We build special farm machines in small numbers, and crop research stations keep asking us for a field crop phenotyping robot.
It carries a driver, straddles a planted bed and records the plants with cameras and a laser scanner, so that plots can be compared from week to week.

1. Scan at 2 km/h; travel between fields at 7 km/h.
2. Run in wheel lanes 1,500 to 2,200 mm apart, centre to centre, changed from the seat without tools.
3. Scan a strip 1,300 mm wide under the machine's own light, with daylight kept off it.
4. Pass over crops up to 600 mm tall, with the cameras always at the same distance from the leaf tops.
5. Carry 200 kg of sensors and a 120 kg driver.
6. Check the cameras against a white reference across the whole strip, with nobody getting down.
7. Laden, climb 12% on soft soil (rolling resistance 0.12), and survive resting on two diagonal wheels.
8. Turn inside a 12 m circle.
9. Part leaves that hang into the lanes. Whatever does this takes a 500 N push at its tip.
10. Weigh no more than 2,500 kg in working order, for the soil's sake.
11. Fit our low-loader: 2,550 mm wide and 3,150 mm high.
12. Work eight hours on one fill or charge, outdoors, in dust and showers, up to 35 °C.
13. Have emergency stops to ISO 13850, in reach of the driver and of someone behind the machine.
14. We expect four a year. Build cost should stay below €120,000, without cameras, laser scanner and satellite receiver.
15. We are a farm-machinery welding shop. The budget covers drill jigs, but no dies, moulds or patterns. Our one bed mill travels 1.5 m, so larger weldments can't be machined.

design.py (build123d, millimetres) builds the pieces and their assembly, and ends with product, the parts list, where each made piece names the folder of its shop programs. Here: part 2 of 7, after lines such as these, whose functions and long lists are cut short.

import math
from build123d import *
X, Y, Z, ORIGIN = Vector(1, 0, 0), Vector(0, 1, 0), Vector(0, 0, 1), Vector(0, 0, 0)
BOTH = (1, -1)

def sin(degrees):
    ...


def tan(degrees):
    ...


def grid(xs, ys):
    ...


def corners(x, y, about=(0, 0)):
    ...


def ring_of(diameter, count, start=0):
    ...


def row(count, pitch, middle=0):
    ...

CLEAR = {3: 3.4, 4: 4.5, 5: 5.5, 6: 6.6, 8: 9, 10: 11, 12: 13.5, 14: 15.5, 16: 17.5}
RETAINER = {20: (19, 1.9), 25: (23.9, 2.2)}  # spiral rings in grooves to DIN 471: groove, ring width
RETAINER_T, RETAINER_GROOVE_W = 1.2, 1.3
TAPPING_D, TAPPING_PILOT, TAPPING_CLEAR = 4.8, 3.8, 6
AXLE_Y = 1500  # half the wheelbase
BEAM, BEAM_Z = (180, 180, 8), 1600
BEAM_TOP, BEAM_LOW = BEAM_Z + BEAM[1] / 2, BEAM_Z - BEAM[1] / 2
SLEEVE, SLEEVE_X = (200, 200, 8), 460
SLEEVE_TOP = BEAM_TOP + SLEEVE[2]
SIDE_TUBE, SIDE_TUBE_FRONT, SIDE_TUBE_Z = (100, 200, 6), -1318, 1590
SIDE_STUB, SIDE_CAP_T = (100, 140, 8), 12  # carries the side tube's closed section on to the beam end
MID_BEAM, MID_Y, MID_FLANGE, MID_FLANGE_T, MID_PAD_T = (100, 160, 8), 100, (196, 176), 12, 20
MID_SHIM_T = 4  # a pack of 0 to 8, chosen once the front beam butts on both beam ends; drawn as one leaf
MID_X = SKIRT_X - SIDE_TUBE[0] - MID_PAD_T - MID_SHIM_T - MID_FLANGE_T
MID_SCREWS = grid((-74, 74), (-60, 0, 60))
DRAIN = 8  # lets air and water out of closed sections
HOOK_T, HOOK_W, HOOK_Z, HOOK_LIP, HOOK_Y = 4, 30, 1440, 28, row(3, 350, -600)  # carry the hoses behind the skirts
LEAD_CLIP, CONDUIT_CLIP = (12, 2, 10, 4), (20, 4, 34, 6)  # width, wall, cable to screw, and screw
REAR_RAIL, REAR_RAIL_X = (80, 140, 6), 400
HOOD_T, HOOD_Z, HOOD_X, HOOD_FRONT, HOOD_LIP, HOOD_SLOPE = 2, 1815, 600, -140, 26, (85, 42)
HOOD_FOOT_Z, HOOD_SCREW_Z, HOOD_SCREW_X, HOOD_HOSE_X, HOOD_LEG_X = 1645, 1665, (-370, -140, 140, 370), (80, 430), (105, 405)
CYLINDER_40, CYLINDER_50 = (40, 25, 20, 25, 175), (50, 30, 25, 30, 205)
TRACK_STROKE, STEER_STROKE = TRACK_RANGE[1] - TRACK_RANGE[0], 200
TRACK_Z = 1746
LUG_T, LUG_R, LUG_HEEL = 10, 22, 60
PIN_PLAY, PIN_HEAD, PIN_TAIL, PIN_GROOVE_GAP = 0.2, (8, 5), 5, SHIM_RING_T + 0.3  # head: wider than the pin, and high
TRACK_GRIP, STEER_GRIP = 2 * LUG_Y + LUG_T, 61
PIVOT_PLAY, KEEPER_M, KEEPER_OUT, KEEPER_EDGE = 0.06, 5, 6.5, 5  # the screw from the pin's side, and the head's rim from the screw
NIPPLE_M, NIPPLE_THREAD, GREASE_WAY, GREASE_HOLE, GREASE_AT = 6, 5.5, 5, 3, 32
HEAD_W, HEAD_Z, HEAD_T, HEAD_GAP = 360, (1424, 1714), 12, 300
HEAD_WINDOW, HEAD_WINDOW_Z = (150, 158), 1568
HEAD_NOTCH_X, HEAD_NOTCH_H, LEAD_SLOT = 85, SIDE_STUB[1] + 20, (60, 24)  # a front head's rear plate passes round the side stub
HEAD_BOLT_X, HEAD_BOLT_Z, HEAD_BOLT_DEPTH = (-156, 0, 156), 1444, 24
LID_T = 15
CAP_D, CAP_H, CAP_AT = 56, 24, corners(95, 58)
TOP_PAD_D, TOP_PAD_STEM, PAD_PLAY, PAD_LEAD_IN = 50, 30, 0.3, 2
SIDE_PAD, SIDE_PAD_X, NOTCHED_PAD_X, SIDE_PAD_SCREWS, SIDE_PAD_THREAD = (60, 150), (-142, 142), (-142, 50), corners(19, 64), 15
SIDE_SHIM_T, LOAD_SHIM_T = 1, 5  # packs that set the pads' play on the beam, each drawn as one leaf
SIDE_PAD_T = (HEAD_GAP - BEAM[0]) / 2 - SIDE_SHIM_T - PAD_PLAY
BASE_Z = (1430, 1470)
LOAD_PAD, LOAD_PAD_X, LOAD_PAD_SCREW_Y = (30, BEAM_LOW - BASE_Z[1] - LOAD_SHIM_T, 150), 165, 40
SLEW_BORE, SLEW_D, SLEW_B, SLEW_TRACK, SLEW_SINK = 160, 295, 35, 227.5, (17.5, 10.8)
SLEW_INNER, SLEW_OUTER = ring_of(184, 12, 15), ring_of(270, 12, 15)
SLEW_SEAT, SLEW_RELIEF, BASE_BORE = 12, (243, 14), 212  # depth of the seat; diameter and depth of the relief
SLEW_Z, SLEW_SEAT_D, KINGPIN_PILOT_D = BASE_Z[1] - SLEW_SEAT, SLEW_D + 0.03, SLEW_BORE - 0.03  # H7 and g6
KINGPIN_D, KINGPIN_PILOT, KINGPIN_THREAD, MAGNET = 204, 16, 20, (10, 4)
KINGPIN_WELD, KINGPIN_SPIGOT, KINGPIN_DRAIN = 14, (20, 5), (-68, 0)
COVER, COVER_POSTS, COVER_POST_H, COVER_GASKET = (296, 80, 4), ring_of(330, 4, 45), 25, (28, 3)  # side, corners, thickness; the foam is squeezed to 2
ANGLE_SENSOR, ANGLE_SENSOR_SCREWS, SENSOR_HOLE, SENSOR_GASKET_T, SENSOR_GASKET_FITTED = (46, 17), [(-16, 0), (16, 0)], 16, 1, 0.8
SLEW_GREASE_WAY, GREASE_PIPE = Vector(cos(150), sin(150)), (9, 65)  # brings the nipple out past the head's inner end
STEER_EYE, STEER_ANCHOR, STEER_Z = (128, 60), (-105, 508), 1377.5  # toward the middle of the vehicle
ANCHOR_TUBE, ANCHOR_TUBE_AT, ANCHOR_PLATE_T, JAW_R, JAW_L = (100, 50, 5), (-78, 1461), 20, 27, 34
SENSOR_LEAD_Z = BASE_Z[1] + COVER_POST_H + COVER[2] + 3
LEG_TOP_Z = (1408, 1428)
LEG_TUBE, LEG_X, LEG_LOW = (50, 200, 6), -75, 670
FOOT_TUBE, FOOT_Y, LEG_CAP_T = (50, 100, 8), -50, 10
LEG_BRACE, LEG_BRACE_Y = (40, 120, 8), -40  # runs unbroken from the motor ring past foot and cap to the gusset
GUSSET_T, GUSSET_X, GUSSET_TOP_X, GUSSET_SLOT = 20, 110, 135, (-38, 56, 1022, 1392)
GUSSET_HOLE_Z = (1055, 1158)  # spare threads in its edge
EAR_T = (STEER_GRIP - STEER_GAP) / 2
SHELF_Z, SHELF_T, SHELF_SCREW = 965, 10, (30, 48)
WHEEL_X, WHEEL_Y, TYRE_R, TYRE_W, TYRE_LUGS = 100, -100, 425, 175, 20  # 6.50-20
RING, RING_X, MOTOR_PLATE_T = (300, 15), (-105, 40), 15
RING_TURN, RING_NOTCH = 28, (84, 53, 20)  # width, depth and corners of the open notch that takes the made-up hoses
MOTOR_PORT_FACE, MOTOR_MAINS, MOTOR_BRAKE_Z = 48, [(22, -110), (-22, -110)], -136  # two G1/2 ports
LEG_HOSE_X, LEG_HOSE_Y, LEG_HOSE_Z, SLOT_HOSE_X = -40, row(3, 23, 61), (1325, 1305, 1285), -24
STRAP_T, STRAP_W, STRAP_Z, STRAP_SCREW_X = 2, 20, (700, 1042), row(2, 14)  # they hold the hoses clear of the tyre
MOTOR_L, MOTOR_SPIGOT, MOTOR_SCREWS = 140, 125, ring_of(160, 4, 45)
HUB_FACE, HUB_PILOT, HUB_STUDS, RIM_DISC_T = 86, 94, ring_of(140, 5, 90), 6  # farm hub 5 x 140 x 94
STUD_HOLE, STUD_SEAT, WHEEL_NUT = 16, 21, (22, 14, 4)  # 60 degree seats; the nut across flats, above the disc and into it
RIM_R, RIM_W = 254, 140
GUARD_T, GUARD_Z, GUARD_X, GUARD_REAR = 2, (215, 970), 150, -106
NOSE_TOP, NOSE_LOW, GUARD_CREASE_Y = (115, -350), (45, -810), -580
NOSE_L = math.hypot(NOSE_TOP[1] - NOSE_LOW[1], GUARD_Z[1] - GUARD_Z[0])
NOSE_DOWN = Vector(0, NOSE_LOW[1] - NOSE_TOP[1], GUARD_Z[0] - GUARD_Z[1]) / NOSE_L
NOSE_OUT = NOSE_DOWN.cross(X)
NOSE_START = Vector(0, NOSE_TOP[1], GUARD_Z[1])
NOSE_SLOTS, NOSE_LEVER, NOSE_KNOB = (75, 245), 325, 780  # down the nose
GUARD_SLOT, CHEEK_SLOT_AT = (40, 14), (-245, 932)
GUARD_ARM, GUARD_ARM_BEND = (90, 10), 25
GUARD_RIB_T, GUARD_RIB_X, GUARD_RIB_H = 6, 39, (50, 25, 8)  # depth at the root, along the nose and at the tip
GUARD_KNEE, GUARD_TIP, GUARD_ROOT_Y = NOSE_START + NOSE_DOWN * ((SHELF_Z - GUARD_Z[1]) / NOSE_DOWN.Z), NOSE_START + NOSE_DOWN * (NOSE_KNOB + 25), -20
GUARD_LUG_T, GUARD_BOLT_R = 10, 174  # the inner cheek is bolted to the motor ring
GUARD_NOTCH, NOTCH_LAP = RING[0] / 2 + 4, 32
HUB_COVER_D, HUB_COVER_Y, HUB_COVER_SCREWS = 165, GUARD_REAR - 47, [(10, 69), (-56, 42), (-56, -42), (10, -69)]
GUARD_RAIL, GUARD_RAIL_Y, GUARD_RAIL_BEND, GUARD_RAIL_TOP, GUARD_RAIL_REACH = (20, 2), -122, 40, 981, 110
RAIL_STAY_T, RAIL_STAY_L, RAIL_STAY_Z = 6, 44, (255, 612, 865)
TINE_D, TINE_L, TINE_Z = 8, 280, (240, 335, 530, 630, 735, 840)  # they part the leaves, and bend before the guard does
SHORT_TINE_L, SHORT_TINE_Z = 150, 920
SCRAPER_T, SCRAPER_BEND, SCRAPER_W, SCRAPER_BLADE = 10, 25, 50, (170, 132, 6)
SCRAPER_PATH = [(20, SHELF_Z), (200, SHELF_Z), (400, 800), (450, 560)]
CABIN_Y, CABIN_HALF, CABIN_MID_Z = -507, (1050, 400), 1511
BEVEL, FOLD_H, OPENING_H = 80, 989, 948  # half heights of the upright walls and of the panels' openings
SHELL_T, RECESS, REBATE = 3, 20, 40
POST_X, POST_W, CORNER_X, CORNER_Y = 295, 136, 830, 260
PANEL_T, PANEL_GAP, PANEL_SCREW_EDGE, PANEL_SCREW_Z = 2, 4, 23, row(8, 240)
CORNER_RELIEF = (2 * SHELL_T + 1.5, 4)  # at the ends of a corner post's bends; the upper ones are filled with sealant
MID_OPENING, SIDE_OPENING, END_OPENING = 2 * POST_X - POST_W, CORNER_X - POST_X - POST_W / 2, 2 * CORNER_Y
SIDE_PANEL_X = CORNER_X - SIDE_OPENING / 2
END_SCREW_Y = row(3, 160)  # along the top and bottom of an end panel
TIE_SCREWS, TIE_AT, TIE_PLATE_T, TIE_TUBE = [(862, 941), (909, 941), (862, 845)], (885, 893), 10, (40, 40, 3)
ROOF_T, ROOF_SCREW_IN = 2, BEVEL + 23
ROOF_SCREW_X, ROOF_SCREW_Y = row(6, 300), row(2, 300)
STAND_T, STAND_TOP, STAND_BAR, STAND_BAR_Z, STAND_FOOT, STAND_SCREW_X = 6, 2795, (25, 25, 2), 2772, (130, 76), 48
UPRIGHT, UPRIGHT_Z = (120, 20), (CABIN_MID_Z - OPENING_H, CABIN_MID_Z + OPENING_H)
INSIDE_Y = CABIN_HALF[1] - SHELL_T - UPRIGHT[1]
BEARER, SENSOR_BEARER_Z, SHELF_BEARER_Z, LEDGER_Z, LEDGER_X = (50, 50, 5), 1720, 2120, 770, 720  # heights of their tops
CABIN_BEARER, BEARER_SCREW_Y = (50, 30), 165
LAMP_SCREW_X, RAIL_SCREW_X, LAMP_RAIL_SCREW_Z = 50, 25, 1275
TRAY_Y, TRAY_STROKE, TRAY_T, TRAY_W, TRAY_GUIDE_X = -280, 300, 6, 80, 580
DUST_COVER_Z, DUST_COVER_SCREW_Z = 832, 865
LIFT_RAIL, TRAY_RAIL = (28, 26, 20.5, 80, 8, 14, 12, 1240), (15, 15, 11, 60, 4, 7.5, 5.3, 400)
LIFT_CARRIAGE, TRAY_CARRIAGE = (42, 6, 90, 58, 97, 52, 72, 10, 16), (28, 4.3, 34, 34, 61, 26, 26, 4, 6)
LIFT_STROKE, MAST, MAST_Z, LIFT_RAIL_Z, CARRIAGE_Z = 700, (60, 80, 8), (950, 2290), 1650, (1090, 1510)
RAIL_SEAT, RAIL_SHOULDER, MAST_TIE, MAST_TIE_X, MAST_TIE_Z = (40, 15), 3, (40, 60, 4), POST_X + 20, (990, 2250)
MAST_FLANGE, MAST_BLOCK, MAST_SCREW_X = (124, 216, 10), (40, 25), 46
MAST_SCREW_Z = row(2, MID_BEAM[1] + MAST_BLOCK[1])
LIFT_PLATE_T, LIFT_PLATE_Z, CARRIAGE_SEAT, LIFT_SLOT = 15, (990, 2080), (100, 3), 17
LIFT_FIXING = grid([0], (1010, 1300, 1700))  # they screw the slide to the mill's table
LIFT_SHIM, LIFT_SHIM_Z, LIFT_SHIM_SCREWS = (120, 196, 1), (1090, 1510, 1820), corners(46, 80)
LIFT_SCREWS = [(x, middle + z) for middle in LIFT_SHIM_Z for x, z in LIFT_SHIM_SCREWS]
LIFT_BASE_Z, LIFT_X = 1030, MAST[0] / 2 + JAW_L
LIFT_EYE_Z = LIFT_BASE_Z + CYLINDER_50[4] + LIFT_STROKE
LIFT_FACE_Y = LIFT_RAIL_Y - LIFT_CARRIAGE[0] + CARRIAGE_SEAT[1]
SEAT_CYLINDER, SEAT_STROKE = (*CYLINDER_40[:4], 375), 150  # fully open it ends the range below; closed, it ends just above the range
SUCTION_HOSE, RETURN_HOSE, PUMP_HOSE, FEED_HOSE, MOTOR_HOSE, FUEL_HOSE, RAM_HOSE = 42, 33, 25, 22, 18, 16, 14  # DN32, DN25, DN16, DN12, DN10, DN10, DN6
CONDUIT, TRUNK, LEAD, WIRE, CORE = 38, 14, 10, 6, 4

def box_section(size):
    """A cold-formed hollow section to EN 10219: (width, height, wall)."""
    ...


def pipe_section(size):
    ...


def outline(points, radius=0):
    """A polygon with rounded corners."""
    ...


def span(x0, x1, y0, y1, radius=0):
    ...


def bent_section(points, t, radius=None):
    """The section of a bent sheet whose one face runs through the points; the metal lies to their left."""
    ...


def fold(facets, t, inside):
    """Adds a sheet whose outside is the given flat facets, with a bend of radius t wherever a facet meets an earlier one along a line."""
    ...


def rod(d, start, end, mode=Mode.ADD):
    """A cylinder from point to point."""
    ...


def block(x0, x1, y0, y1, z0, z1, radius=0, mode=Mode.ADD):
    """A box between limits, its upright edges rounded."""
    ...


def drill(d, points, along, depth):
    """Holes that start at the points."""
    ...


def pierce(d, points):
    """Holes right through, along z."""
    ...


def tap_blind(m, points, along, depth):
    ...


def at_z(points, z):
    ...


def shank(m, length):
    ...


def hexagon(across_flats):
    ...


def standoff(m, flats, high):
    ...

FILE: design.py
def make_side_stub():
    with BuildPart() as stub:
        extrude(box_section(SIDE_STUB), amount=SIDE_TUBE_FRONT - SIDE_CAP_T + AXLE_Y - BEAM[0] / 2)
    return stub.part


def make_side_cap():
    with BuildPart() as cap:
        with BuildSketch():
            RectangleRounded(*SIDE_TUBE[:2], 2 * SIDE_TUBE[2])
        extrude(amount=SIDE_CAP_T / 2, both=True)
        Hole(10)  # vents the stub
    return cap.part


def make_hose_hook():
    tip, low = -SIDE_TUBE[0] - 2, HOOK_Z - HOOK_T
    with BuildPart() as hook:  # the skirt lies at x = 0
        extrude(bent_section([(tip, low + HOOK_LIP), (tip, low), (0, low)], HOOK_T), amount=HOOK_W / 2, both=True)
    return hook.part


def half_saddle(d, size):
    """Holds a cable that lies along y on z = 0."""
    wide, wall, reach, m = size
    with BuildPart() as clip:
        with BuildSketch(Plane.XZ):
            SlotCenterToCenter(d, d + 2 * wall, rotation=90)
            add(span(0, reach + wide / 2, 0, wall))
            SlotCenterToCenter(d, d, rotation=90, mode=Mode.SUBTRACT)
            add(span(-2 * d, 2 * d, -2 * d, 0), mode=Mode.SUBTRACT)
        extrude(amount=wide / 2, both=True)
        drill(CLEAR[m], [X * reach], Z, wall)
    return clip.part


def make_lead_saddle():
    return half_saddle(WIRE, LEAD_CLIP)


def make_conduit_saddle():
    return half_saddle(CONDUIT, CONDUIT_CLIP)


def make_middle_beam():
    with BuildPart() as beam:
        extrude(box_section(MID_BEAM), amount=MID_X, both=True)
    return beam.part


def middle_flange(t, hole):
    with BuildPart() as flange:
        with BuildSketch():
            RectangleRounded(*MID_FLANGE, 10)
            RectangleRounded(60, 110, 15, mode=Mode.SUBTRACT)
        extrude(amount=t / 2, both=True)
        pierce(hole, MID_SCREWS)
    return flange.part


def make_middle_flange():
    return middle_flange(MID_FLANGE_T, CLEAR[16])


def make_flange_pad():
    return middle_flange(MID_PAD_T, 16)


def make_flange_shim():
    return middle_flange(MID_SHIM_T, CLEAR[16])


def make_rear_rail():
    with BuildPart() as rail:
        extrude(box_section(REAR_RAIL), amount=AXLE_Y - SLEEVE[0] / 2 - MID_Y - MID_BEAM[0] / 2)
        drill(DRAIN, [(0, REAR_RAIL[1] / 2, 40)], -Y, REAR_RAIL[2] + 1)
    return rail.part


def lug(height, bore, radius=LUG_R, heel=LUG_HEEL):
    """A lug whose hole is at the origin and whose foot lies at -height, with a heel toward -x."""
    with BuildSketch() as shape:
        with BuildLine():
            Polyline((-radius, 0), (-heel, -height), (radius, -height), (radius, 0))
            ThreePointArc((radius, 0), (0, radius), (-radius, 0))
        make_face()
        Circle(bore / 2, mode=Mode.SUBTRACT)
    return shape.sketch


def make_sleeve_lug():
    with BuildPart() as plate:
        extrude(lug(TRACK_Z - SLEEVE_TOP, CYLINDER_40[2]), amount=LUG_T / 2, both=True)
    return plate.part


def make_beam_hood():
    back, end, low = SLEEVE[0] / 2 + HOOD_T, HOOD_X + HOOD_SLOPE[0], HOOD_Z - HOOD_SLOPE[1]
    relief, lip, (gap, leg) = 3 * HOOD_T, HOOD_X - 10, HOOD_LEG_X
    half = [(lip, HOOD_FRONT), (lip, HOOD_FRONT + relief), (HOOD_X, HOOD_FRONT + relief), (HOOD_X, back - relief), (leg, back - relief), (leg, back)]
    with BuildPart() as hood:
        fold([at_z(half + [(-x, y) for x, y in half[::-1]], HOOD_Z),
              [(-lip, HOOD_FRONT, HOOD_Z), (lip, HOOD_FRONT, HOOD_Z), (lip, HOOD_FRONT, HOOD_Z - HOOD_LIP), (-lip, HOOD_FRONT, HOOD_Z - HOOD_LIP)],
              [(-leg, back, HOOD_Z), (leg, back, HOOD_Z), (leg, back, HOOD_FOOT_Z), (-leg, back, HOOD_FOOT_Z)],
              *[[(s * HOOD_X, HOOD_FRONT + relief, HOOD_Z), (s * HOOD_X, back - relief, HOOD_Z), (s * end, back - relief, low), (s * end, HOOD_FRONT + relief, low)] for s in BOTH]],
             HOOD_T, (0, 0, TRACK_Z))
        drill(CLEAR[8], [(x, back, HOOD_SCREW_Z) for x in HOOD_SCREW_X], -Y, HOOD_T)
        block(-gap, gap, back - HOOD_T - 1, back + 1, HOOD_FOOT_Z, HOOD_Z - 14, mode=Mode.SUBTRACT)  # the hood lifts off over the hoses
    return hood.part


# ---------------------------------------------------------------- cylinders and their pins

def cylinder_ports(size, stroke):
    """Where the hoses leave a cylinder's two elbows, which point toward its base."""
    bore, _, pin, _, dead = size
    return [Vector(pin + 8, 0, bore / 2 + 20), Vector(dead + stroke - pin - 110, 0, bore / 2 + 20)]


def cylinder_eye(size, x, way):
    _, _, pin, wide, _ = size
    rod(2 * pin, (x, -wide / 2, 0), (x, wide / 2, 0))
    block(*sorted((x, x + way * (pin + 4))), -wide / 2, wide / 2, -0.8 * pin, 0.8 * pin)
    drill(pin + 0.05, [(x, -wide / 2, 0)], Y, wide)  # the bore of its bronze bush


def cylinder_barrel(size, stroke):
    """The rear pin lies along y, the rod points to +x and the ports face +z."""
    bore, rod_d, pin, _, dead = size
    neck, front = pin + 4, dead + stroke - pin - 16
    with BuildPart() as barrel:
        rod(bore + 10, (neck, 0, 0), (front, 0, 0))
        chamfer(barrel.edges().filter_by(GeomType.CIRCLE), 2)
        for port in cylinder_ports(size, stroke):
            rod(22, (port.X + 22, 0, 0), (port.X + 22, 0, port.Z + 9))
            rod(15, port, port + X * 22)
        drill(bore, [(neck + 20, 0, 0)], X, 0.8 * bore + stroke)
        drill(rod_d + 0.1, [(front, 0, 0)], -X, dead)
        cylinder_eye(size, 0, 1)
    return barrel.part


def cylinder_rod(size, stroke):
    """Its eye lies at the origin, and its piston toward -x."""
    bore, rod_d, pin, _, dead = size
    tail = pin + 24 - dead - stroke
    with BuildPart() as piston:
        rod(bore - 0.1, (tail, 0, 0), (tail + 0.8 * bore, 0, 0))
        rod(rod_d, (tail, 0, 0), (-pin - 2, 0, 0))
        cylinder_eye(size, 0, -1)
    return piston.part


def make_track_barrel():
    return cylinder_barrel(CYLINDER_40, TRACK_STROKE)


def make_track_rod():
    return cylinder_rod(CYLINDER_40, TRACK_STROKE)


def make_seat_barrel():
    return cylinder_barrel(SEAT_CYLINDER, SEAT_STROKE)


def make_seat_rod():
    return cylinder_rod(SEAT_CYLINDER, SEAT_STROKE)


def make_steering_barrel():
    return cylinder_barrel(CYLINDER_50, STEER_STROKE)


def make_steering_rod():
    return cylinder_rod(CYLINDER_50, STEER_STROKE)


def pin_profile(d, grip, play=PIN_PLAY, wider=PIN_HEAD[0]):
    """A headed pin from its tip to its head as (radius, z); the head bears at z = 0."""
    r, tip = (d - play) / 2, -grip - PIN_GROOVE_GAP - RETAINER_GROOVE_W - PIN_TAIL
    head = (d + wider) / 2
    return [(r - 1, tip), (r, tip + 1), (r, 0), (head - 0.5, 0), (head, 0.5), (head, PIN_HEAD[1])]


def pivot_profile(d, grip, play=PIVOT_PLAY):
    return pin_profile(d, grip, play, 2 * (KEEPER_OUT + KEEPER_EDGE))


def keeper_reach(d):
    return d / 2 + KEEPER_OUT


def headed_pin(d, grip, profile):
    """Adds a pin with the groove for its retaining ring."""
    turn(profile)
    revolve(Plane.XZ * span(RETAINER[d][0] / 2, d, -grip - PIN_GROOVE_GAP - RETAINER_GROOVE_W, -grip - PIN_GROOVE_GAP), Axis.Z, mode=Mode.SUBTRACT)


def pivot_pin(d, grip):
    top = Z * PIN_HEAD[1]
    with BuildPart() as pin:
        headed_pin(d, grip, pivot_profile(d, grip))
        drill(CLEAR[KEEPER_M], [top + X * keeper_reach(d)], -Z, PIN_HEAD[1])
        drill(NIPPLE_M, [top], -Z, NIPPLE_THREAD + 2.5)
        drill(GREASE_WAY, [top], -Z, PIN_HEAD[1] + GREASE_AT + GREASE_HOLE)
        drill(GREASE_HOLE, [(0, d / 2, -GREASE_AT)], -Y, d / 2)
    return pin.part


def make_track_pin():
    with BuildPart() as pin:  # the track cylinder doesn't swing, so a plain pin serves
        headed_pin(CYLINDER_40[2], TRACK_GRIP, pin_profile(CYLINDER_40[2], TRACK_GRIP))
    return pin.part


def make_cylinder_pin():
    return pivot_pin(CYLINDER_50[2], STEER_GRIP)


# ---------------------------------------------------------------- leg head

def head_plate(openings, pads):
    with BuildPart() as plate:
        with BuildSketch():
            add(span(-HEAD_W / 2, HEAD_W / 2, *HEAD_Z, 12))
            add(openings, mode=Mode.SUBTRACT)
        extrude(amount=HEAD_T / 2, both=True)
        pierce(CLEAR[16], [(x, HEAD_BOLT_Z) for x in HEAD_BOLT_X])
        pierce(CLEAR[6], [(pad + x, BEAM_Z + z) for pad in pads for x, z in SIDE_PAD_SCREWS])
    return plate.part


def make_head_plate():
    with BuildSketch() as window:
        with Locations((0, HEAD_WINDOW_Z)):
            RectangleRounded(*HEAD_WINDOW, 12)
    return head_plate(window.sketch, SIDE_PAD_X)


def make_notched_plate():
    with BuildSketch() as openings:
        add(span(HEAD_NOTCH_X, HEAD_W, *row(2, HEAD_NOTCH_H, BEAM_Z), 20))
        with Locations((0, SENSOR_LEAD_Z)):
            SlotOverall(*LEAD_SLOT)
    return head_plate(openings.sketch, NOTCHED_PAD_X)


def make_head_lid():
    with BuildPart() as lid:
        Box(HEAD_W - 24, HEAD_GAP, LID_T)
        pierce(TOP_PAD_STEM, CAP_AT)
    return lid.part


def make_head_lug():
    with BuildPart() as plate:
        extrude(lug(TRACK_Z - HEAD_Z[1], CYLINDER_40[2]), amount=LUG_T / 2, both=True)
    return plate.part


PAD_CAP_PROFILE = [(CAP_D / 2 - 12, CAP_H), (CAP_D / 2, CAP_H - 7), (CAP_D / 2, 0)]
TOP_PAD_PROFILE = [(TOP_PAD_STEM / 2 - 1.2, LID_T), (TOP_PAD_STEM / 2 - 0.2, LID_T - 1), (TOP_PAD_STEM / 2 - 0.2, 0),
                   (TOP_PAD_D / 2 - 1, 0), (TOP_PAD_D / 2 - 1, BEAM_TOP + PAD_PLAY + LID_T - HEAD_Z[1])]
KINGPIN_PROFILE = [(KINGPIN_PILOT_D / 2 - 1, KINGPIN_PILOT), (KINGPIN_PILOT_D / 2, KINGPIN_PILOT - 1), (KINGPIN_PILOT_D / 2, 0),
                   (KINGPIN_D / 2 - 1, 0), (KINGPIN_D / 2, -1)]
KINGPIN_FOOT = [(r, LEG_TOP_Z[1] - SLEW_Z - down) for r, down in ((KINGPIN_SPIGOT[0] / 2 - 1, KINGPIN_SPIGOT[1]), (KINGPIN_SPIGOT[0] / 2, KINGPIN_SPIGOT[1] - 1),
                                                                  (KINGPIN_SPIGOT[0] / 2, 0), (KINGPIN_D / 2, 0))]


def turn(profile):
    """Adds a solid of revolution about z from its outline as (radius, z)."""
    revolve(Plane.XZ * outline([(0, profile[0][1]), *profile, (0, profile[-1][1])]), Axis.Z)


def make_pad_cap():
    with BuildPart() as cap:
        turn(PAD_CAP_PROFILE)
    return cap.part


def make_top_pad():
    with BuildPart() as pad:
        turn(TOP_PAD_PROFILE)
        chamfer(pad.faces().sort_by(Axis.Z)[0].edges(), PAD_LEAD_IN)
    return pad.part


def make_side_pad():
    with BuildPart() as pad:  # its back lies at z = 0
        Box(SIDE_PAD[1], SIDE_PAD[0], SIDE_PAD_T, align=(Align.CENTER, Align.CENTER, Align.MIN))
        chamfer(pad.edges().filter_by(Axis.X).group_by(Axis.Z)[-1], PAD_LEAD_IN)
        tap_blind(6, [(z, x) for x, z in SIDE_PAD_SCREWS], Z, SIDE_PAD_THREAD)
    return pad.part


def make_load_pad():
    with BuildPart() as pad:
        Box(*LOAD_PAD)
        chamfer(pad.edges().filter_by(Axis.Z).group_by(Axis.Y)[-1], PAD_LEAD_IN)
        tap_blind(8, [(0, -LOAD_PAD[1] / 2, s * LOAD_PAD_SCREW_Y) for s in BOTH], Y, 24)
    return pad.part


def make_side_shim():
    with BuildPart() as shim:
        Box(*SIDE_PAD, SIDE_SHIM_T)
        pierce(CLEAR[6], SIDE_PAD_SCREWS)
    return shim.part


def make_load_shim():
    with BuildPart() as shim:
        Box(LOAD_PAD[0], LOAD_PAD[2], LOAD_SHIM_T)
        pierce(CLEAR[8], [(0, s * LOAD_PAD_SCREW_Y) for s in BOTH])
    return shim.part


def make_head_base():
    with BuildPart() as base:  # its top lies at z = 0
        Box(HEAD_W, HEAD_GAP, BASE_Z[1] - BASE_Z[0], align=(Align.CENTER, Align.CENTER, Align.MAX))
        Hole(BASE_BORE / 2)
        chamfer(base.edges().filter_by(GeomType.CIRCLE).sort_by(Axis.Z)[0], KINGPIN_WELD)
        drill(SLEW_SEAT_D, [ORIGIN], -Z, SLEW_SEAT)
        drill(SLEW_RELIEF[0], [ORIGIN], -Z, SLEW_RELIEF[1])
        pierce(10, SLEW_OUTER)
        tap_blind(5, COVER_POSTS, -Z, 12)
        pierce(CLEAR[8], corners(LOAD_PAD_X, LOAD_PAD_SCREW_Y))
        for s in BOTH:
            tap_blind(16, [(x, s * HEAD_GAP / 2, HEAD_BOLT_Z - BASE_Z[1]) for x in HEAD_BOLT_X], -s * Y, HEAD_BOLT_DEPTH)
    return base.part


def slew_track(play):
    """The rollers' track between the two rings, from below."""
    r, mid = SLEW_TRACK / 2 + play, SLEW_B / 2
    return [(r, 0), (r, mid - 9), (r + 9, mid), (r, mid + 9), (r, SLEW_B)]


SLEW_GREASE_PORT = SLEW_GREASE_WAY * (SLEW_D / 2) + Z * (SLEW_B / 2)


def make_slewing_outer_ring():
    r = SLEW_D / 2
    with BuildPart() as ring:
        revolve(Plane.XZ * outline([*slew_track(0.1), (r - 2, SLEW_B), (r, SLEW_B - 2), (r, 2), (r - 2, 0)]), Axis.Z)
        with Locations(*at_z(SLEW_OUTER, SLEW_B)):
            CounterBoreHole(CLEAR[10] / 2, SLEW_SINK[0] / 2, SLEW_SINK[1])
        drill(NIPPLE_M, [SLEW_GREASE_PORT], -SLEW_GREASE_WAY, NIPPLE_THREAD + 2.5)
        drill(GREASE_HOLE, [SLEW_GREASE_PORT], -SLEW_GREASE_WAY, (SLEW_D - SLEW_TRACK) / 2)
    return ring.part


def make_slewing_inner_ring():
    r = SLEW_BORE / 2
    with BuildPart() as ring:
        revolve(Plane.XZ * outline([*slew_track(0), (r + 2, SLEW_B), (r, SLEW_B - 2), (r, 2), (r + 2, 0)]), Axis.Z)
        with Locations(*at_z(SLEW_INNER, SLEW_B)):
            CounterBoreHole(CLEAR[10] / 2, SLEW_SINK[0] / 2, SLEW_SINK[1])
    return ring.part


def make_grease_pipe():
    flats, length = GREASE_PIPE
    with BuildPart() as pipe:
        extrude(hexagon(flats), amount=length)
        shank(NIPPLE_M, NIPPLE_THREAD)
        drill(NIPPLE_M, [Z * length], -Z, NIPPLE_THREAD + 2.5)
        Hole(GREASE_HOLE / 2)
    return pipe.part


def make_kingpin():
    with BuildPart() as pin:  # the bearing's shoulder lies at z = 0
        turn(KINGPIN_PROFILE + KINGPIN_FOOT[::-1])
        pierce(DRAIN, [KINGPIN_DRAIN])  # lets condensate out through the leg tube
        tap_blind(10, SLEW_INNER, -Z, KINGPIN_THREAD)
        drill(MAGNET[0] + 0.1, [(0, 0, KINGPIN_PILOT)], -Z, MAGNET[1] / 2)
    return pin.part


def make_angle_magnet():
    with BuildPart() as magnet:
        rod(MAGNET[0], ORIGIN, Z * MAGNET[1])
    return magnet.part


def make_bearing_cover():
    side, corner, t = COVER
    with BuildPart() as cover:
        block(-side / 2, side / 2, -side / 2, side / 2, 0, t, corner)
        pierce(CLEAR[5], COVER_POSTS)
        pierce(CLEAR[4], ANGLE_SENSOR_SCREWS)
        Hole(SENSOR_HOLE / 2)
    return cover.part


def make_cover_gasket():
    with BuildPart() as gasket:
        extrude(pipe_section((COVER[0], COVER_GASKET[0])), amount=-COVER_GASKET[1])
    return gasket.part


def make_sensor_gasket():
    with BuildPart() as gasket:
        rod(ANGLE_SENSOR[0], ORIGIN, -Z * SENSOR_GASKET_T)
        pierce(CLEAR[4], ANGLE_SENSOR_SCREWS)
        Hole(SENSOR_HOLE / 2)
    return gasket.part


def make_cover_post():
    return standoff(5, 8, COVER_POST_H)


def make_angle_sensor():
    with BuildPart() as sensor:
        rod(ANGLE_SENSOR[0], ORIGIN, -Z * ANGLE_SENSOR[1])
        rod(14, ORIGIN, Z * 12)  # the lead leaves this boss sideways
        drill(4, ANGLE_SENSOR_SCREWS, -Z, 10)
    return sensor.part


def make_anchor_flange():
    with BuildPart() as flange:
        extrude(span(-HEAD_W / 2, 24, HEAD_Z[0], SENSOR_LEAD_Z - WIRE / 2, 6), amount=ANCHOR_PLATE_T / 2, both=True)
        pierce(CLEAR[16], [(x, HEAD_BOLT_Z) for x in HEAD_BOLT_X[:2]])
        tap_blind(4, [(-LEAD_CLIP[2], SENSOR_LEAD_Z - WIRE / 2, 0)], -Y, 8)
    return flange.part


def make_anchor_tube():
    with BuildPart() as tube:
        extrude(box_section(ANCHOR_TUBE), amount=STEER_ANCHOR[1] + JAW_L - HEAD_GAP / 2 - HEAD_T - ANCHOR_PLATE_T)
    return tube.part


def make_anchor_web():
    x, z = ANCHOR_TUBE_AT
    with BuildPart() as web:
        extrude(span(STEER_ANCHOR[0] - JAW_R - 6, x + ANCHOR_TUBE[0] / 2 + 6, STEER_Z - STEER_GRIP / 2 - 8, z + ANCHOR_TUBE[1] / 2 + 6, 8), amount=ANCHOR_PLATE_T / 2, both=True)
        pierce(20, [(x, z - 10)])  # vents and drains the tube
    return web.part


def make_anchor_jaw():
    with BuildPart() as jaw:
        extrude(lug(JAW_L, CYLINDER_50[2], JAW_R), amount=EAR_T / 2, both=True)
        pierce(KEEPER_M, [(0, -keeper_reach(CYLINDER_50[2]))])
    return jaw.part


# ---------------------------------------------------------------- leg and wheel

def make_leg_top():
    inner, end = LEG_X - LEG_TUBE[0] / 2 - 10, LEG_TUBE[1] / 2 + 10
    half = [(inner, end), (44, end), (GUSSET_TOP_X + 4, GUSSET_T / 2 + 4)]
    with BuildPart() as top:  # it turns between the head plates
        with BuildSketch():
            add(outline(half + [(x, -y) for x, y in half[::-1]], 25))
            Circle(KINGPIN_D / 2 + KINGPIN_WELD + 2)  # the land of the kingpin's fillet
        extrude(amount=(LEG_TOP_Z[1] - LEG_TOP_Z[0]) / 2, both=True)
        Hole(KINGPIN_SPIGOT[0] / 2 + 0.15)
        pierce(DRAIN, [KINGPIN_DRAIN])
    return top.part


def make_leg_tube():
    with BuildPart() as tube:
        extrude(box_section(LEG_TUBE), amount=LEG_TOP_Z[0] - LEG_LOW - LEG_CAP_T)
        drill(5, [(x, LEG_TUBE[1] / 2, z - LEG_LOW - LEG_CAP_T) for x, z in grid(STRAP_SCREW_X, STRAP_Z)], -Y, LEG_TUBE[2] + 1)
    return tube.part


def make_leg_cap():
    with BuildPart() as cap:
        with BuildSketch():
            RectangleRounded(*LEG_TUBE[:2], 2 * LEG_TUBE[2])
        extrude(amount=LEG_CAP_T / 2, both=True)
        pierce(12, [(0, s * FOOT_Y) for s in BOTH])  # one vents the foot, the other drains the tube
    return cap.part


def make_hose_strap():
    out, reach = LEG_HOSE_X + MOTOR_HOSE / 2 - LEG_X, LEG_TUBE[1] / 2 - LEG_HOSE_Y[0] + MOTOR_HOSE / 2
    with BuildPart() as strap:  # the leg tube's rear face lies at y = 0
        extrude(bent_section([(STRAP_SCREW_X[0] - 9, 0), (out, 0), (out, -reach)], STRAP_T), amount=STRAP_W / 2, both=True)
        drill(CLEAR[5], [X * x for x in STRAP_SCREW_X], Y, STRAP_T)
    return strap.part


def make_leg_foot():
    with BuildPart() as foot:  # z runs down from the leg tube
        extrude(box_section(FOOT_TUBE), amount=LEG_LOW - TYRE_R)
        drill(RING[0], [(-FOOT_TUBE[0], FOOT_Y - WHEEL_Y, LEG_LOW - TYRE_R)], X, 2 * FOOT_TUBE[0])
        drill(DRAIN, [(0, -FOOT_TUBE[1] / 2, LEG_LOW - TYRE_R - 135)], Y, FOOT_TUBE[2] + 1)
    return foot.part


def make_leg_brace():
    with BuildPart() as brace:  # z runs down from the shelf
        extrude(box_section(LEG_BRACE), amount=SHELF_Z - TYRE_R)
        drill(RING[0], [(-LEG_BRACE[0], LEG_BRACE_Y - WHEEL_Y, SHELF_Z - TYRE_R)], X, 2 * LEG_BRACE[0])
        drill(DRAIN, [(0, -LEG_BRACE[1] / 2, SHELF_Z - TYRE_R - 115)], Y, LEG_BRACE[2] + 1)
    return brace.part


def make_leg_gusset():
    root, low, top = LEG_X + LEG_TUBE[0] / 2, SHELF_Z + SHELF_T, LEG_TOP_Z[0]
    with BuildPart() as gusset:
        with BuildSketch():
            add(outline([(root, low), (GUSSET_X, low), (GUSSET_X, top - 190), (GUSSET_TOP_X, top - 60), (GUSSET_TOP_X, top), (root, top)]))
            add(span(*GUSSET_SLOT, 42), mode=Mode.SUBTRACT)
        extrude(amount=GUSSET_T / 2, both=True)
        tap_blind(8, grid([GUSSET_X], GUSSET_HOLE_Z), -X, 12)
    return gusset.part

def make_steering_ear():
    (x, y), root = STEER_EYE, GUSSET_T / 2
    with BuildPart() as ear:
        extrude(outline([(x - 70, root), (x, root), (x + 28, y - 14), (x + 28, y + 14), (x + 14, y + 28), (x - 18, y + 28)]), amount=EAR_T / 2, both=True)
        pierce(CYLINDER_50[2], [STEER_EYE])
        pierce(KEEPER_M, [(x, y - keeper_reach(CYLINDER_50[2]))])
    return ear.part


def make_leg_shelf():
    root, end, (front, rear) = LEG_X + LEG_TUBE[0] / 2, WHEEL_X + 55, row(2, LEG_BRACE[1] + 6, LEG_BRACE_Y)
    with BuildPart() as shelf:  # it caps the brace, and the hoses pass behind its neck
        extrude(outline([(root, rear), (0, rear), (20, 75), (end, 75), (end, -75), (20, -75), (-4, front), (root, front)], 4), amount=SHELF_T / 2, both=True)
        pierce(CLEAR[10], corners(*SHELF_SCREW, (WHEEL_X, 0)))
    return shelf.part


def make_motor_ring():
    wide, deep, corner = RING_NOTCH
    with BuildPart() as ring:  # z runs outward
        extrude(pipe_section(RING), amount=RING_X[1] - RING_X[0] - MOTOR_PLATE_T)
        extrude(Plane.YZ * span(-wide / 2, wide / 2, -deep, deep, corner), amount=RING[0], mode=Mode.SUBTRACT)
    return ring.part


def make_guard_lug():
    with BuildPart() as plate:  # the wheel's axis is its origin
        with BuildSketch():
            SlotCenterToCenter(2 * GUARD_BOLT_R, 44)
            Circle(RING[0] / 2, mode=Mode.SUBTRACT)
            split(bisect_by=Plane.YZ)
        extrude(amount=GUARD_LUG_T / 2, both=True)
        pierce(10, [(GUARD_BOLT_R, 0)])
    return plate.part


def make_motor_plate():
    with BuildPart() as plate:
        Cylinder((RING[0] - RING[1]) / 2, MOTOR_PLATE_T)
        Hole(MOTOR_SPIGOT / 2 + 0.25)
        pierce(CLEAR[12], MOTOR_SCREWS)
    return plate.part


MOTOR_PORTS = [Vector(MOTOR_PORT_FACE - 1, y, z) for y, z in (MOTOR_MAINS[0], (0, MOTOR_BRAKE_Z), MOTOR_MAINS[1])]


def make_wheel_motor():
    with BuildPart() as motor:  # its flange bears at z = 0
        turn([(48, -MOTOR_L), (54, 6 - MOTOR_L), (54, -92), (60, -88), (60, -20), (MOTOR_SPIGOT / 2, -18), (MOTOR_SPIGOT / 2, 0), (96, 0), (96, 20), (66, 24), (58, 66), (50, 70)])
        block(0, MOTOR_PORT_FACE, -38, 38, -MOTOR_L, -92)
        block(MOTOR_PORT_FACE, 60, -38, 38, -MOTOR_L, -92, mode=Mode.SUBTRACT)
        drill(28, MOTOR_PORTS[::2], X, 1)  # spot faces of the mains
        drill(20, [MOTOR_PORTS[1]], X, 1)  # and of the brake release
        rod(20, (20, 0, -MOTOR_L), (20, 0, MOTOR_BRAKE_Z - 9))  # on the end cover, the elbow of the brake release with the speed pickup
        rod(16, (20, 0, MOTOR_BRAKE_Z), MOTOR_PORTS[1])
        drill(12, MOTOR_SCREWS, Z, 30)
        drill(70.1, [(0, 0, 8)], Z, 50)
        drill(45.1, [(0, 0, 8)], Z, 70)
    return motor.part


def make_wheel_hub():
    with BuildPart() as hub:
        turn([(35, 8), (35, 58), (22.5, 58), (22.5, HUB_FACE - 14), (86, HUB_FACE - 14), (86, HUB_FACE), (HUB_PILOT / 2, HUB_FACE), (HUB_PILOT / 2, HUB_FACE + 12), (30, HUB_FACE + 26)])
        for x, y in HUB_STUDS:
            rod(14, (x, y, HUB_FACE), (x, y, HUB_FACE + 26))
    return hub.part


def make_wheel_rim():
    half, disc = RIM_W / 2, RING_X[1] + HUB_FACE - WHEEL_X
    side = [(RIM_R - 22, 34), (RIM_R - 4, 46), (RIM_R - 4, half + 4), (RIM_R + 20, half + 8), (RIM_R + 20, half), (RIM_R, half), (RIM_R, 44), (RIM_R - 18, 32)]
    with BuildPart() as rim:
        revolve(Plane.XZ * outline(side + [(r, -z) for r, z in side[::-1]]), Axis.Z)
        revolve(Plane.XZ * outline([(HUB_PILOT / 2 + 0.15, disc), (120, disc), (190, 8), (RIM_R - 20, 8), (RIM_R - 20, 8 + RIM_DISC_T), (191, 8 + RIM_DISC_T),
                                    (121, disc + RIM_DISC_T), (HUB_PILOT / 2 + 0.15, disc + RIM_DISC_T)]), Axis.Z)
        with Locations(*at_z(HUB_STUDS, disc + RIM_DISC_T)):
            CounterSinkHole(STUD_HOLE / 2, STUD_SEAT / 2, counter_sink_angle=60)
    return rim.part


def make_wheel_nut():
    flats, high, sunk = WHEEL_NUT
    rim = (flats - STUD_SEAT) / 2 / tan(30)
    with BuildPart() as nut:  # the disc's face lies at z = 0
        turn([(STUD_SEAT / 2 - sunk * tan(30), -sunk), (STUD_SEAT / 2, 0), (STUD_SEAT / 2, rim)])
        extrude(Plane.XY.offset(rim) * hexagon(flats), amount=high - rim)
        Hole(7)
    return nut.part


def make_tyre():
    half, carcass = TYRE_W / 2, TYRE_R - 24
    side = [(RIM_R, RIM_W / 2), (RIM_R + 22, RIM_W / 2), (RIM_R + 50, half - 3), (RIM_R + 85, half), (carcass - 24, half - 8), (carcass - 6, half - 34), (carcass, 20)]
    with BuildPart() as bar:
        extrude(Plane.XZ * outline([(carcass - 14, -14), (TYRE_R, -14), (TYRE_R, 14), (TYRE_R - 6, half - 36), (TYRE_R - 22, half - 2), (carcass - 50, half - 2)]), amount=120, both=True)
        extrude(Plane.YZ * outline([(-24, -14), (2, -14), (92, half), (66, half)]), amount=TYRE_R, mode=Mode.INTERSECT)
        Cylinder(TYRE_R, TYRE_W, mode=Mode.INTERSECT)
    with BuildPart() as tyre:
        revolve(Plane.XZ * outline(side + [(r, -z) for r, z in side[::-1]]), Axis.Z)
        with PolarLocations(0, TYRE_LUGS):
            add(bar.part)
        with PolarLocations(0, TYRE_LUGS, 180 / TYRE_LUGS):
            add(bar.part.mirror(Plane.XY))
    return tyre.part


# ---------------------------------------------------------------- wheel guard

def make_guard_nose():
    with BuildPart() as nose:  # y runs down the nose
        with BuildSketch():
            add(outline([(-NOSE_TOP[0], 0), (NOSE_TOP[0], 0), (NOSE_LOW[0], NOSE_L), (-NOSE_LOW[0], NOSE_L)]))
            with Locations(*[(0, y) for y in NOSE_SLOTS]):
                SlotOverall(*GUARD_SLOT, rotation=90, mode=Mode.SUBTRACT)
        extrude(amount=GUARD_T / 2, both=True)
        pierce(CLEAR[10], [(0, NOSE_LEVER), (0, NOSE_KNOB)])
    return nose.part


def make_left_cheek():
    low, top = GUARD_Z
    crease = NOSE_TOP[1] + (GUARD_X - NOSE_TOP[0]) * (GUARD_CREASE_Y - NOSE_LOW[1]) / (GUARD_X - NOSE_LOW[0])
    with BuildPart() as cheek:
        fold([[(GUARD_X, GUARD_CREASE_Y, low), (GUARD_X, GUARD_REAR, low), (GUARD_X, GUARD_REAR, top), (GUARD_X, crease, top)],
              [(*NOSE_LOW, low), (GUARD_X, GUARD_CREASE_Y, low), (GUARD_X, crease, top), (*NOSE_TOP, top)]], GUARD_T, (0, WHEEL_Y, TYRE_R))
        drill(2 * GUARD_NOTCH, [(GUARD_X, WHEEL_Y, TYRE_R)], -X, GUARD_T)
        with BuildSketch(Plane.YZ.offset(GUARD_X)):
            with Locations(CHEEK_SLOT_AT):
                SlotOverall(*GUARD_SLOT, rotation=90)
        extrude(amount=-GUARD_T, mode=Mode.SUBTRACT)
        drill(CLEAR[12], [(GUARD_X, WHEEL_Y - GUARD_BOLT_R, TYRE_R)], -X, GUARD_T)  # takes the bolt on the inner side, and a plug weld to the notch cover on the outer
    return cheek.part


def make_right_cheek():
    with BuildPart() as cheek:
        mirror(make_left_cheek(), Plane.YZ)
    return cheek.part


def make_notch_cover():
    with BuildPart() as cover:
        with BuildSketch():
            Circle(GUARD_NOTCH + NOTCH_LAP)
            split(bisect_by=Plane.YZ.offset(GUARD_REAR - WHEEL_Y), keep=Keep.BOTTOM)
        extrude(amount=GUARD_T / 2, both=True)
        pierce(TAPPING_PILOT, moved(HUB_COVER_SCREWS, (HUB_COVER_Y - WHEEL_Y, 0)))
    return cover.part


def make_hub_cover():
    with BuildPart() as cover:
        Cylinder(HUB_COVER_D / 2, GUARD_T)
        pierce(TAPPING_CLEAR, HUB_COVER_SCREWS)
    return cover.part


def make_guard_rail():
    with BuildPart() as rail:  # it stands on z and bends toward -x
        with BuildLine(Plane.XZ):
            FilletPolyline((0, GUARD_Z[0]), (0, GUARD_RAIL_TOP), (-GUARD_RAIL_REACH, GUARD_RAIL_TOP), radius=GUARD_RAIL_BEND)
        sweep(Plane.XY.offset(GUARD_Z[0]) * pipe_section(GUARD_RAIL))
        drill(TINE_D + 0.2, [(0, -GUARD_RAIL[0], z) for z in (*TINE_Z, SHORT_TINE_Z)], Y, 2 * GUARD_RAIL[0])
    return rail.part


def make_rail_plug():
    outside, bore = GUARD_RAIL[0], GUARD_RAIL[0] - 2 * GUARD_RAIL[1]
    with BuildPart() as plug:
        rod(outside, ORIGIN, Z * 3)
        fillet(plug.faces().sort_by(Axis.Z)[-1].edges(), 1.2)
        rod(bore - 2.4, ORIGIN, -Z * 11)
        for z in row(4, 2.4, -6):  # oversize ribs, drawn as the tube squeezes them
            rod(bore, Z * z, Z * (z + 0.9))
        drill(bore - 4.8, [ORIGIN], -Z, 11)
    return plug.part


def make_rail_stay():
    with BuildPart() as stay:
        extrude(lug(RAIL_STAY_L, GUARD_RAIL[0] + 0.2, GUARD_REAR - GUARD_RAIL_Y, 90), amount=RAIL_STAY_T / 2, both=True)
    return stay.part


def make_tine():
    with BuildPart() as tine:
        rod(TINE_D, ORIGIN, Z * TINE_L)
    return tine.part


def make_short_tine():
    with BuildPart() as tine:
        rod(TINE_D, ORIGIN, Z * SHORT_TINE_L)
    return tine.part


def make_guard_arm():
    with BuildPart() as arm:
        extrude(Plane.YZ * bent_section([(GUARD_ROOT_Y, SHELF_Z), side_view(GUARD_KNEE), side_view(GUARD_TIP)], GUARD_ARM[1], GUARD_ARM_BEND), amount=GUARD_ARM[0] / 2, both=True)
        drill(10, [(s * SHELF_SCREW[0], -SHELF_SCREW[1], SHELF_Z) for s in BOTH], -Z, GUARD_ARM[1])
        drill(10, [NOSE_START + NOSE_DOWN * y for y in (NOSE_LEVER, NOSE_KNOB)], -NOSE_OUT, GUARD_ARM[1])
    return arm.part


def make_guard_rib():
    t, (root, along, tip) = GUARD_ARM[1], GUARD_RIB_H
    start, knee, end = Vector(0, GUARD_ROOT_Y, SHELF_Z - t), GUARD_KNEE - (Z + NOSE_OUT) * (t / (1 + NOSE_OUT.Z)), GUARD_TIP - NOSE_OUT * t
    edge = [start, knee, end, end - NOSE_OUT * tip, knee + NOSE_DOWN * 330 - NOSE_OUT * along, knee - (Z + NOSE_OUT) * (root / (1 + NOSE_OUT.Z)), start - Z * root]
    with BuildPart() as rib:
        with BuildSketch() as side:
            add(outline([side_view(p) for p in edge]))
            for corner in (edge[1], edge[5]):
                fillet(side.vertices().sort_by_distance(side_view(corner))[0], GUARD_ARM_BEND)
        extrude(amount=GUARD_RIB_T / 2, both=True)
    return rib.part


def make_clamping_lever():
    with BuildPart() as lever:
        turn([(9, 0), (9, 11), (12, 13), (11, 33)])
        extrude(Plane.XZ * outline([(0, 17), (78, 39), (78, 49), (0, 32)], 2), amount=7, both=True)
        shank(10, 20)
    return lever.part


def make_star_knob():
    with BuildPart() as knob:
        turn([(10, 0), (10, 12), (20, 16), (20, 24), (16, 27)])
        drill(12, at_z(ring_of(46, 5), 10), Z, 20)
        shank(10, 20)
    return knob.part


def make_scraper_arm():
    with BuildPart() as arm:
        extrude(Plane.YZ * bent_section(SCRAPER_PATH[::-1], SCRAPER_T, SCRAPER_BEND), amount=SCRAPER_W / 2, both=True)
        block(-GUARD_ARM[0] / 2, GUARD_ARM[0] / 2, SCRAPER_PATH[0][0], 80, SHELF_Z - SCRAPER_T, SHELF_Z)
        drill(10, [(s * SHELF_SCREW[0], SHELF_SCREW[1], SHELF_Z) for s in BOTH], -Z, SCRAPER_T)
    return arm.part


def make_scraper_blade():
    wide, reach, t = SCRAPER_BLADE
    with BuildPart() as blade:  # y runs toward the tyre, whose lugs pass 15 from the edge
        block(-wide / 2, wide / 2, -6, reach - 6, 0, t, 8)
    return blade.part


# ---------------------------------------------------------------- lift

def rail_holes(rail):
    return row(int((rail[7] - 20) // rail[3]) + 1, rail[3])


def rail_section(rail, play=0):
    w, h, waist = rail[0] / 2 + play, rail[1], rail[2] / 2 + play
    half = [(w, 0), (w, 0.45 * h), (waist, 0.58 * h), (waist, 0.68 * h), (w, 0.8 * h), (w, h + play)]
    return Plane.YZ * outline(half + [(-y, z) for y, z in half[::-1]])


def profile_rail(rail):
    with BuildPart() as bar:
        extrude(rail_section(rail), amount=rail[7] / 2, both=True)
        with Locations(*[(x, 0, rail[1]) for x in rail_holes(rail)]):
            CounterBoreHole(CLEAR[rail[4]] / 2, rail[5] / 2, rail[6])
    return bar.part


def carriage_screws(size):
    return corners(size[5] / 2, size[6] / 2)


def rail_carriage(size, rail):
    high, low, wide, body, length, _, _, m, depth = size
    with BuildPart() as carriage:
        block(-length / 2, length / 2, -body / 2, body / 2, low, high - 2)
        block(-0.36 * length, 0.36 * length, -wide / 2, wide / 2, high - depth, high)
        extrude(rail_section(rail, 0.1), amount=length, both=True, mode=Mode.SUBTRACT)
        drill(m, at_z(carriage_screws(size), high), -Z, depth)
    return carriage.part


def make_lift_rail():
    return profile_rail(LIFT_RAIL)


def make_lift_carriage():
    return rail_carriage(LIFT_CARRIAGE, LIFT_RAIL)


def make_lift_barrel():
    return cylinder_barrel(CYLINDER_50, LIFT_STROKE)


def make_lift_rod():
    return cylinder_rod(CYLINDER_50, LIFT_STROKE)


def make_lift_mast():
    with BuildPart() as mast:
        extrude(box_section(MAST), amount=MAST_Z[1] - MAST_Z[0])
        drill(CLEAR[10], [(0, -MAST[1] / 2, LIFT_RAIL_Z - MAST_Z[0] + z) for z in rail_holes(LIFT_RAIL)], Y, MAST[2] + 1)  # the seat's tap runs out here
    return mast.part


def make_rail_seat():
    (wide, t), half = RAIL_SEAT, LIFT_RAIL[7] / 2
    with BuildPart() as seat:  # the rail lies on y = 0, against the shoulder
        block(-wide / 2, wide / 2, -RAIL_SHOULDER, t - RAIL_SHOULDER, -half, half)
        block(-wide / 2, LIFT_RAIL[0] / 2, -RAIL_SHOULDER, 0, -half, half, mode=Mode.SUBTRACT)
        drill(8, [Z * z for z in rail_holes(LIFT_RAIL)], Y, t)
    return seat.part


def make_mast_tie():
    with BuildPart() as tie:
        extrude(box_section(MAST_TIE), amount=MAST_TIE_X, both=True)
    return tie.part


def make_mast_flange():
    with BuildPart() as flange:
        with BuildSketch():
            RectangleRounded(*MAST_FLANGE[:2], 8)
        extrude(amount=MAST_FLANGE[2] / 2, both=True)
        pierce(CLEAR[12], grid(row(2, 2 * MAST_SCREW_X), MAST_SCREW_Z))
    return flange.part


def make_mast_block():
    with BuildPart() as bar:
        Box(*MAST_BLOCK, MAST_FLANGE[0])
        drill(12, [(-MAST_BLOCK[0] / 2, 0, s * MAST_SCREW_X) for s in BOTH], X, MAST_BLOCK[0])
    return bar.part


def lift_plate(hand):
    """The carriages' seats are milled into its face at +z; its ear points along x to the hand's side."""
    (low, top), half, ear = LIFT_PLATE_Z, POST_W / 2 - 4, LIFT_X + LUG_HEEL + 16
    edge = [(-half, low), (half, low), (half, top - 260), (ear, top - 140), (ear, top - 80), (half + 30, top), (-half, top)]
    with BuildPart() as plate:
        with BuildSketch():
            add(outline([(hand * x, z) for x, z in edge], 8))
            with Locations(*LIFT_SCREWS):
                SlotOverall(LIFT_SLOT, CLEAR[10], mode=Mode.SUBTRACT)
        extrude(amount=-LIFT_PLATE_T)
        for z in CARRIAGE_Z:
            block(-half, half, *row(2, CARRIAGE_SEAT[0], z), -CARRIAGE_SEAT[1], 0, mode=Mode.SUBTRACT)
        pierce(8, [(y, z + x) for z in CARRIAGE_Z for x, y in carriage_screws(LIFT_CARRIAGE)])
        pierce(CLEAR[6], LIFT_FIXING)
    return plate.part


def make_lift_plate():
    return lift_plate(-1)


def make_right_lift_plate():
    return lift_plate(1)


def make_lift_shim():
    with BuildPart() as shim:  # a pack chosen at fitting, drawn as one leaf
        Box(*LIFT_SHIM)
        pierce(CLEAR[10], LIFT_SHIM_SCREWS)
    return shim.part


def make_lift_cap():
    with BuildPart() as cap:
        extrude(span(MAST[0] / 2 + 3, LIFT_X + LUG_HEEL + 8, LIFT_FACE_Y, STEER_GRIP / 2 + 10, 3), amount=EAR_T / 2, both=True)
    return cap.part


def make_lift_gusset():
    low = LIFT_EYE_Z + JAW_L + EAR_T
    with BuildPart() as gusset:
        extrude(outline([(LIFT_FACE_Y, low), (STEER_GRIP / 2, low), (STEER_GRIP / 2, low + 15), (LIFT_FACE_Y + 15, low + 85), (LIFT_FACE_Y, low + 85)]), amount=LUG_T / 2, both=True)
    return gusset.part


# ---------------------------------------------------------------- cabin shell

def edge_screws(opening):
    return END_SCREW_Y if opening == END_OPENING else row(2, opening / 2)


def panel_screws(opening):
    """The screws round a panel, from its middle."""
    return grid(row(2, opening - 2 * PANEL_SCREW_EDGE), PANEL_SCREW_Z) + grid(edge_screws(opening), row(2, 2 * (OPENING_H - PANEL_SCREW_EDGE)))


def edge_rail(half, openings, roof_screws, stand_screws=()):
    """A bevelled edge of the cabin along x, with a rebate for each (middle, width) opening. Its face lies at y = 0; z runs from the cabin's middle."""
    top = FOLD_H + BEVEL
    path = [(BEVEL + REBATE, top), (BEVEL, top), (0, FOLD_H), (0, OPENING_H), (RECESS, OPENING_H), (RECESS, OPENING_H - REBATE)]
    limits = [-half - 1, *[x + s * (w / 2 - REBATE) for x, w in openings for s in (-1, 1)], half + 1]
    with BuildPart() as rail:
        extrude(Plane.YZ * bent_section(path, SHELL_T), amount=half, both=True)
        for x0, x1 in zip(limits[::2], limits[1::2]):
            block(x0, x1, RECESS - SHELL_T - 1.5, 2 * RECESS, OPENING_H - REBATE, OPENING_H + 2 * SHELL_T, mode=Mode.SUBTRACT)
        drill(TAPPING_PILOT, [(x + u, RECESS, OPENING_H - PANEL_SCREW_EDGE) for x, w in openings for u in edge_screws(w)], Y, SHELL_T)
        drill(TAPPING_PILOT, [(x, ROOF_SCREW_IN, top) for x in roof_screws], -Z, SHELL_T)  # those of the lower rails take the dark skirt
        for x in stand_screws:
            drill(CLEAR[8], [(x, BEVEL / 2, top - BEVEL / 2)], (Y - Z).normalized(), SHELL_T)
    return rail.part


def make_long_rail():
    return edge_rail(CORNER_X, [(-SIDE_PANEL_X, SIDE_OPENING), (0, MID_OPENING), (SIDE_PANEL_X, SIDE_OPENING)], ROOF_SCREW_X, row(2, 2 * STAND_SCREW_X))


def make_short_rail():
    return edge_rail(CORNER_Y, [(0, END_OPENING)], ROOF_SCREW_Y)


def hat_post():
    """Adds a post with a rebate on either side; its face lies at y = 0."""
    half = [(POST_W / 2, 0), (POST_W / 2, RECESS), (POST_W / 2 + REBATE, RECESS)]
    extrude(bent_section([(-x, y) for x, y in half[::-1]] + half, SHELL_T), amount=OPENING_H, both=True)
    drill(TAPPING_PILOT, [(s * (POST_W / 2 + PANEL_SCREW_EDGE), RECESS, z) for s in BOTH for z in PANEL_SCREW_Z], Y, SHELL_T)


def make_front_post():
    with BuildPart() as post:
        hat_post()
    return post.part


def make_rear_post():
    with BuildPart() as post:
        hat_post()
        drill(CLEAR[10], [(x, 0, z - CABIN_MID_Z) for x, z in LIFT_SCREWS], Y, SHELL_T)
    return post.part


def make_corner_post():
    (x, y), high, (gap, relief) = CABIN_HALF, FOLD_H - SHELL_T * sin(45), CORNER_RELIEF
    path = [(x - RECESS, CORNER_Y - REBATE), (x - RECESS, CORNER_Y), (x, CORNER_Y), (x, y - BEVEL), (x - BEVEL, y), (CORNER_X, y), (CORNER_X, y - RECESS), (CORNER_X - REBATE, y - RECESS)]
    with BuildPart() as post:
        extrude(bent_section(path, SHELL_T), amount=high, both=True)
        for s in BOTH:  # the rebates end under the rails
            block(0, CORNER_X + gap, 0, y + 1, *sorted((s * OPENING_H, s * FOLD_H)), mode=Mode.SUBTRACT)
            block(0, x + 1, 0, CORNER_Y + gap, *sorted((s * OPENING_H, s * FOLD_H)), mode=Mode.SUBTRACT)
            block(CORNER_X, CORNER_X + gap, y - SHELL_T, y, *sorted((s * (OPENING_H + relief), s * high)))
            block(x - SHELL_T, x, CORNER_Y, CORNER_Y + gap, *sorted((s * (OPENING_H + relief), s * high)))
        drill(TAPPING_PILOT, [(CORNER_X - PANEL_SCREW_EDGE, y - RECESS, z) for z in PANEL_SCREW_Z], -Y, SHELL_T)
        drill(TAPPING_PILOT, [(x - RECESS, CORNER_Y - PANEL_SCREW_EDGE, z) for z in PANEL_SCREW_Z], -X, SHELL_T)
        drill(CLEAR[10], [(u, y, s * z) for s in BOTH for u, z in TIE_SCREWS], -Y, SHELL_T)
    return post.part


def make_left_corner_cap():
    (x, y), top, shift = CABIN_HALF, FOLD_H + BEVEL, BEVEL * tan(22.5)
    low = [(CORNER_X, y, FOLD_H), (x - BEVEL, y, FOLD_H), (x, y - BEVEL, FOLD_H), (x, CORNER_Y, FOLD_H)]
    high = [(CORNER_X, y - BEVEL, top), (x - BEVEL - shift, y - BEVEL, top), (x - BEVEL, y - BEVEL - shift, top), (x - BEVEL, CORNER_Y, top)]
    with BuildPart() as cap:
        fold([[low[k], low[k + 1], high[k + 1], high[k]] for k in range(3)], SHELL_T, ORIGIN)
        split(bisect_by=Plane.XY.offset(top), keep=Keep.BOTTOM)  # the bends end flush, under the roof
    return cap.part


def make_right_corner_cap():
    with BuildPart() as cap:
        mirror(make_left_corner_cap(), Plane.XY)
    return cap.part


def make_tie_plate():
    (x0, z1), (x1, _), (_, z0) = TIE_SCREWS
    with BuildPart() as plate:
        extrude(span(x0 - 18, x1 + 18, z0 - 18, z1 + 18, 8), amount=TIE_PLATE_T / 2, both=True)
        pierce(10, TIE_SCREWS)
        pierce(12.5, [TIE_AT])  # vents the tube
    return plate.part


def make_tie_tube():
    with BuildPart() as tube:
        extrude(box_section(TIE_TUBE), amount=CABIN_HALF[1] - SHELL_T - TIE_PLATE_T, both=True)
    return tube.part


def upright():
    """Adds the bar that stands in a post; its inner face lies at y = 0."""
    block(-UPRIGHT[0] / 2, UPRIGHT[0] / 2, -UPRIGHT[1], 0, *UPRIGHT_Z)
    drill(6, [(s * RAIL_SCREW_X, 0, LAMP_RAIL_SCREW_Z) for s in BOTH], -Y, UPRIGHT[1])


def make_front_upright():
    with BuildPart() as bar:
        upright()
        drill(6, [(s * RAIL_SCREW_X, 0, DUST_COVER_SCREW_Z) for s in BOTH], -Y, UPRIGHT[1])
    return bar.part


def make_rear_upright():
    with BuildPart() as bar:
        upright()
        drill(10, [(x, 0, z) for x, z in LIFT_SCREWS], -Y, UPRIGHT[1])
    return bar.part


def make_cabin_bearer():
    with BuildPart() as bearer:
        Box(*CABIN_BEARER, 2 * INSIDE_Y)
        drill(8, [(0, CABIN_BEARER[1] / 2, s * BEARER_SCREW_Y) for s in BOTH], -Y, CABIN_BEARER[1])
    return bearer.part


def make_ledger():
    with BuildPart() as ledger:
        extrude(box_section(BEARER), amount=LEDGER_X, both=True)
    return ledger.part


def make_guide_bearer():
    with BuildPart() as bearer:  # z runs forward
        extrude(box_section(BEARER), amount=INSIDE_Y - BEARER[0], both=True)
        drill(4, [(0, BEARER[1] / 2, z - TRAY_Y - TRAY_STROKE / 2) for z in rail_holes(TRAY_RAIL)], -Y, BEARER[2] + 1)
    return bearer.part
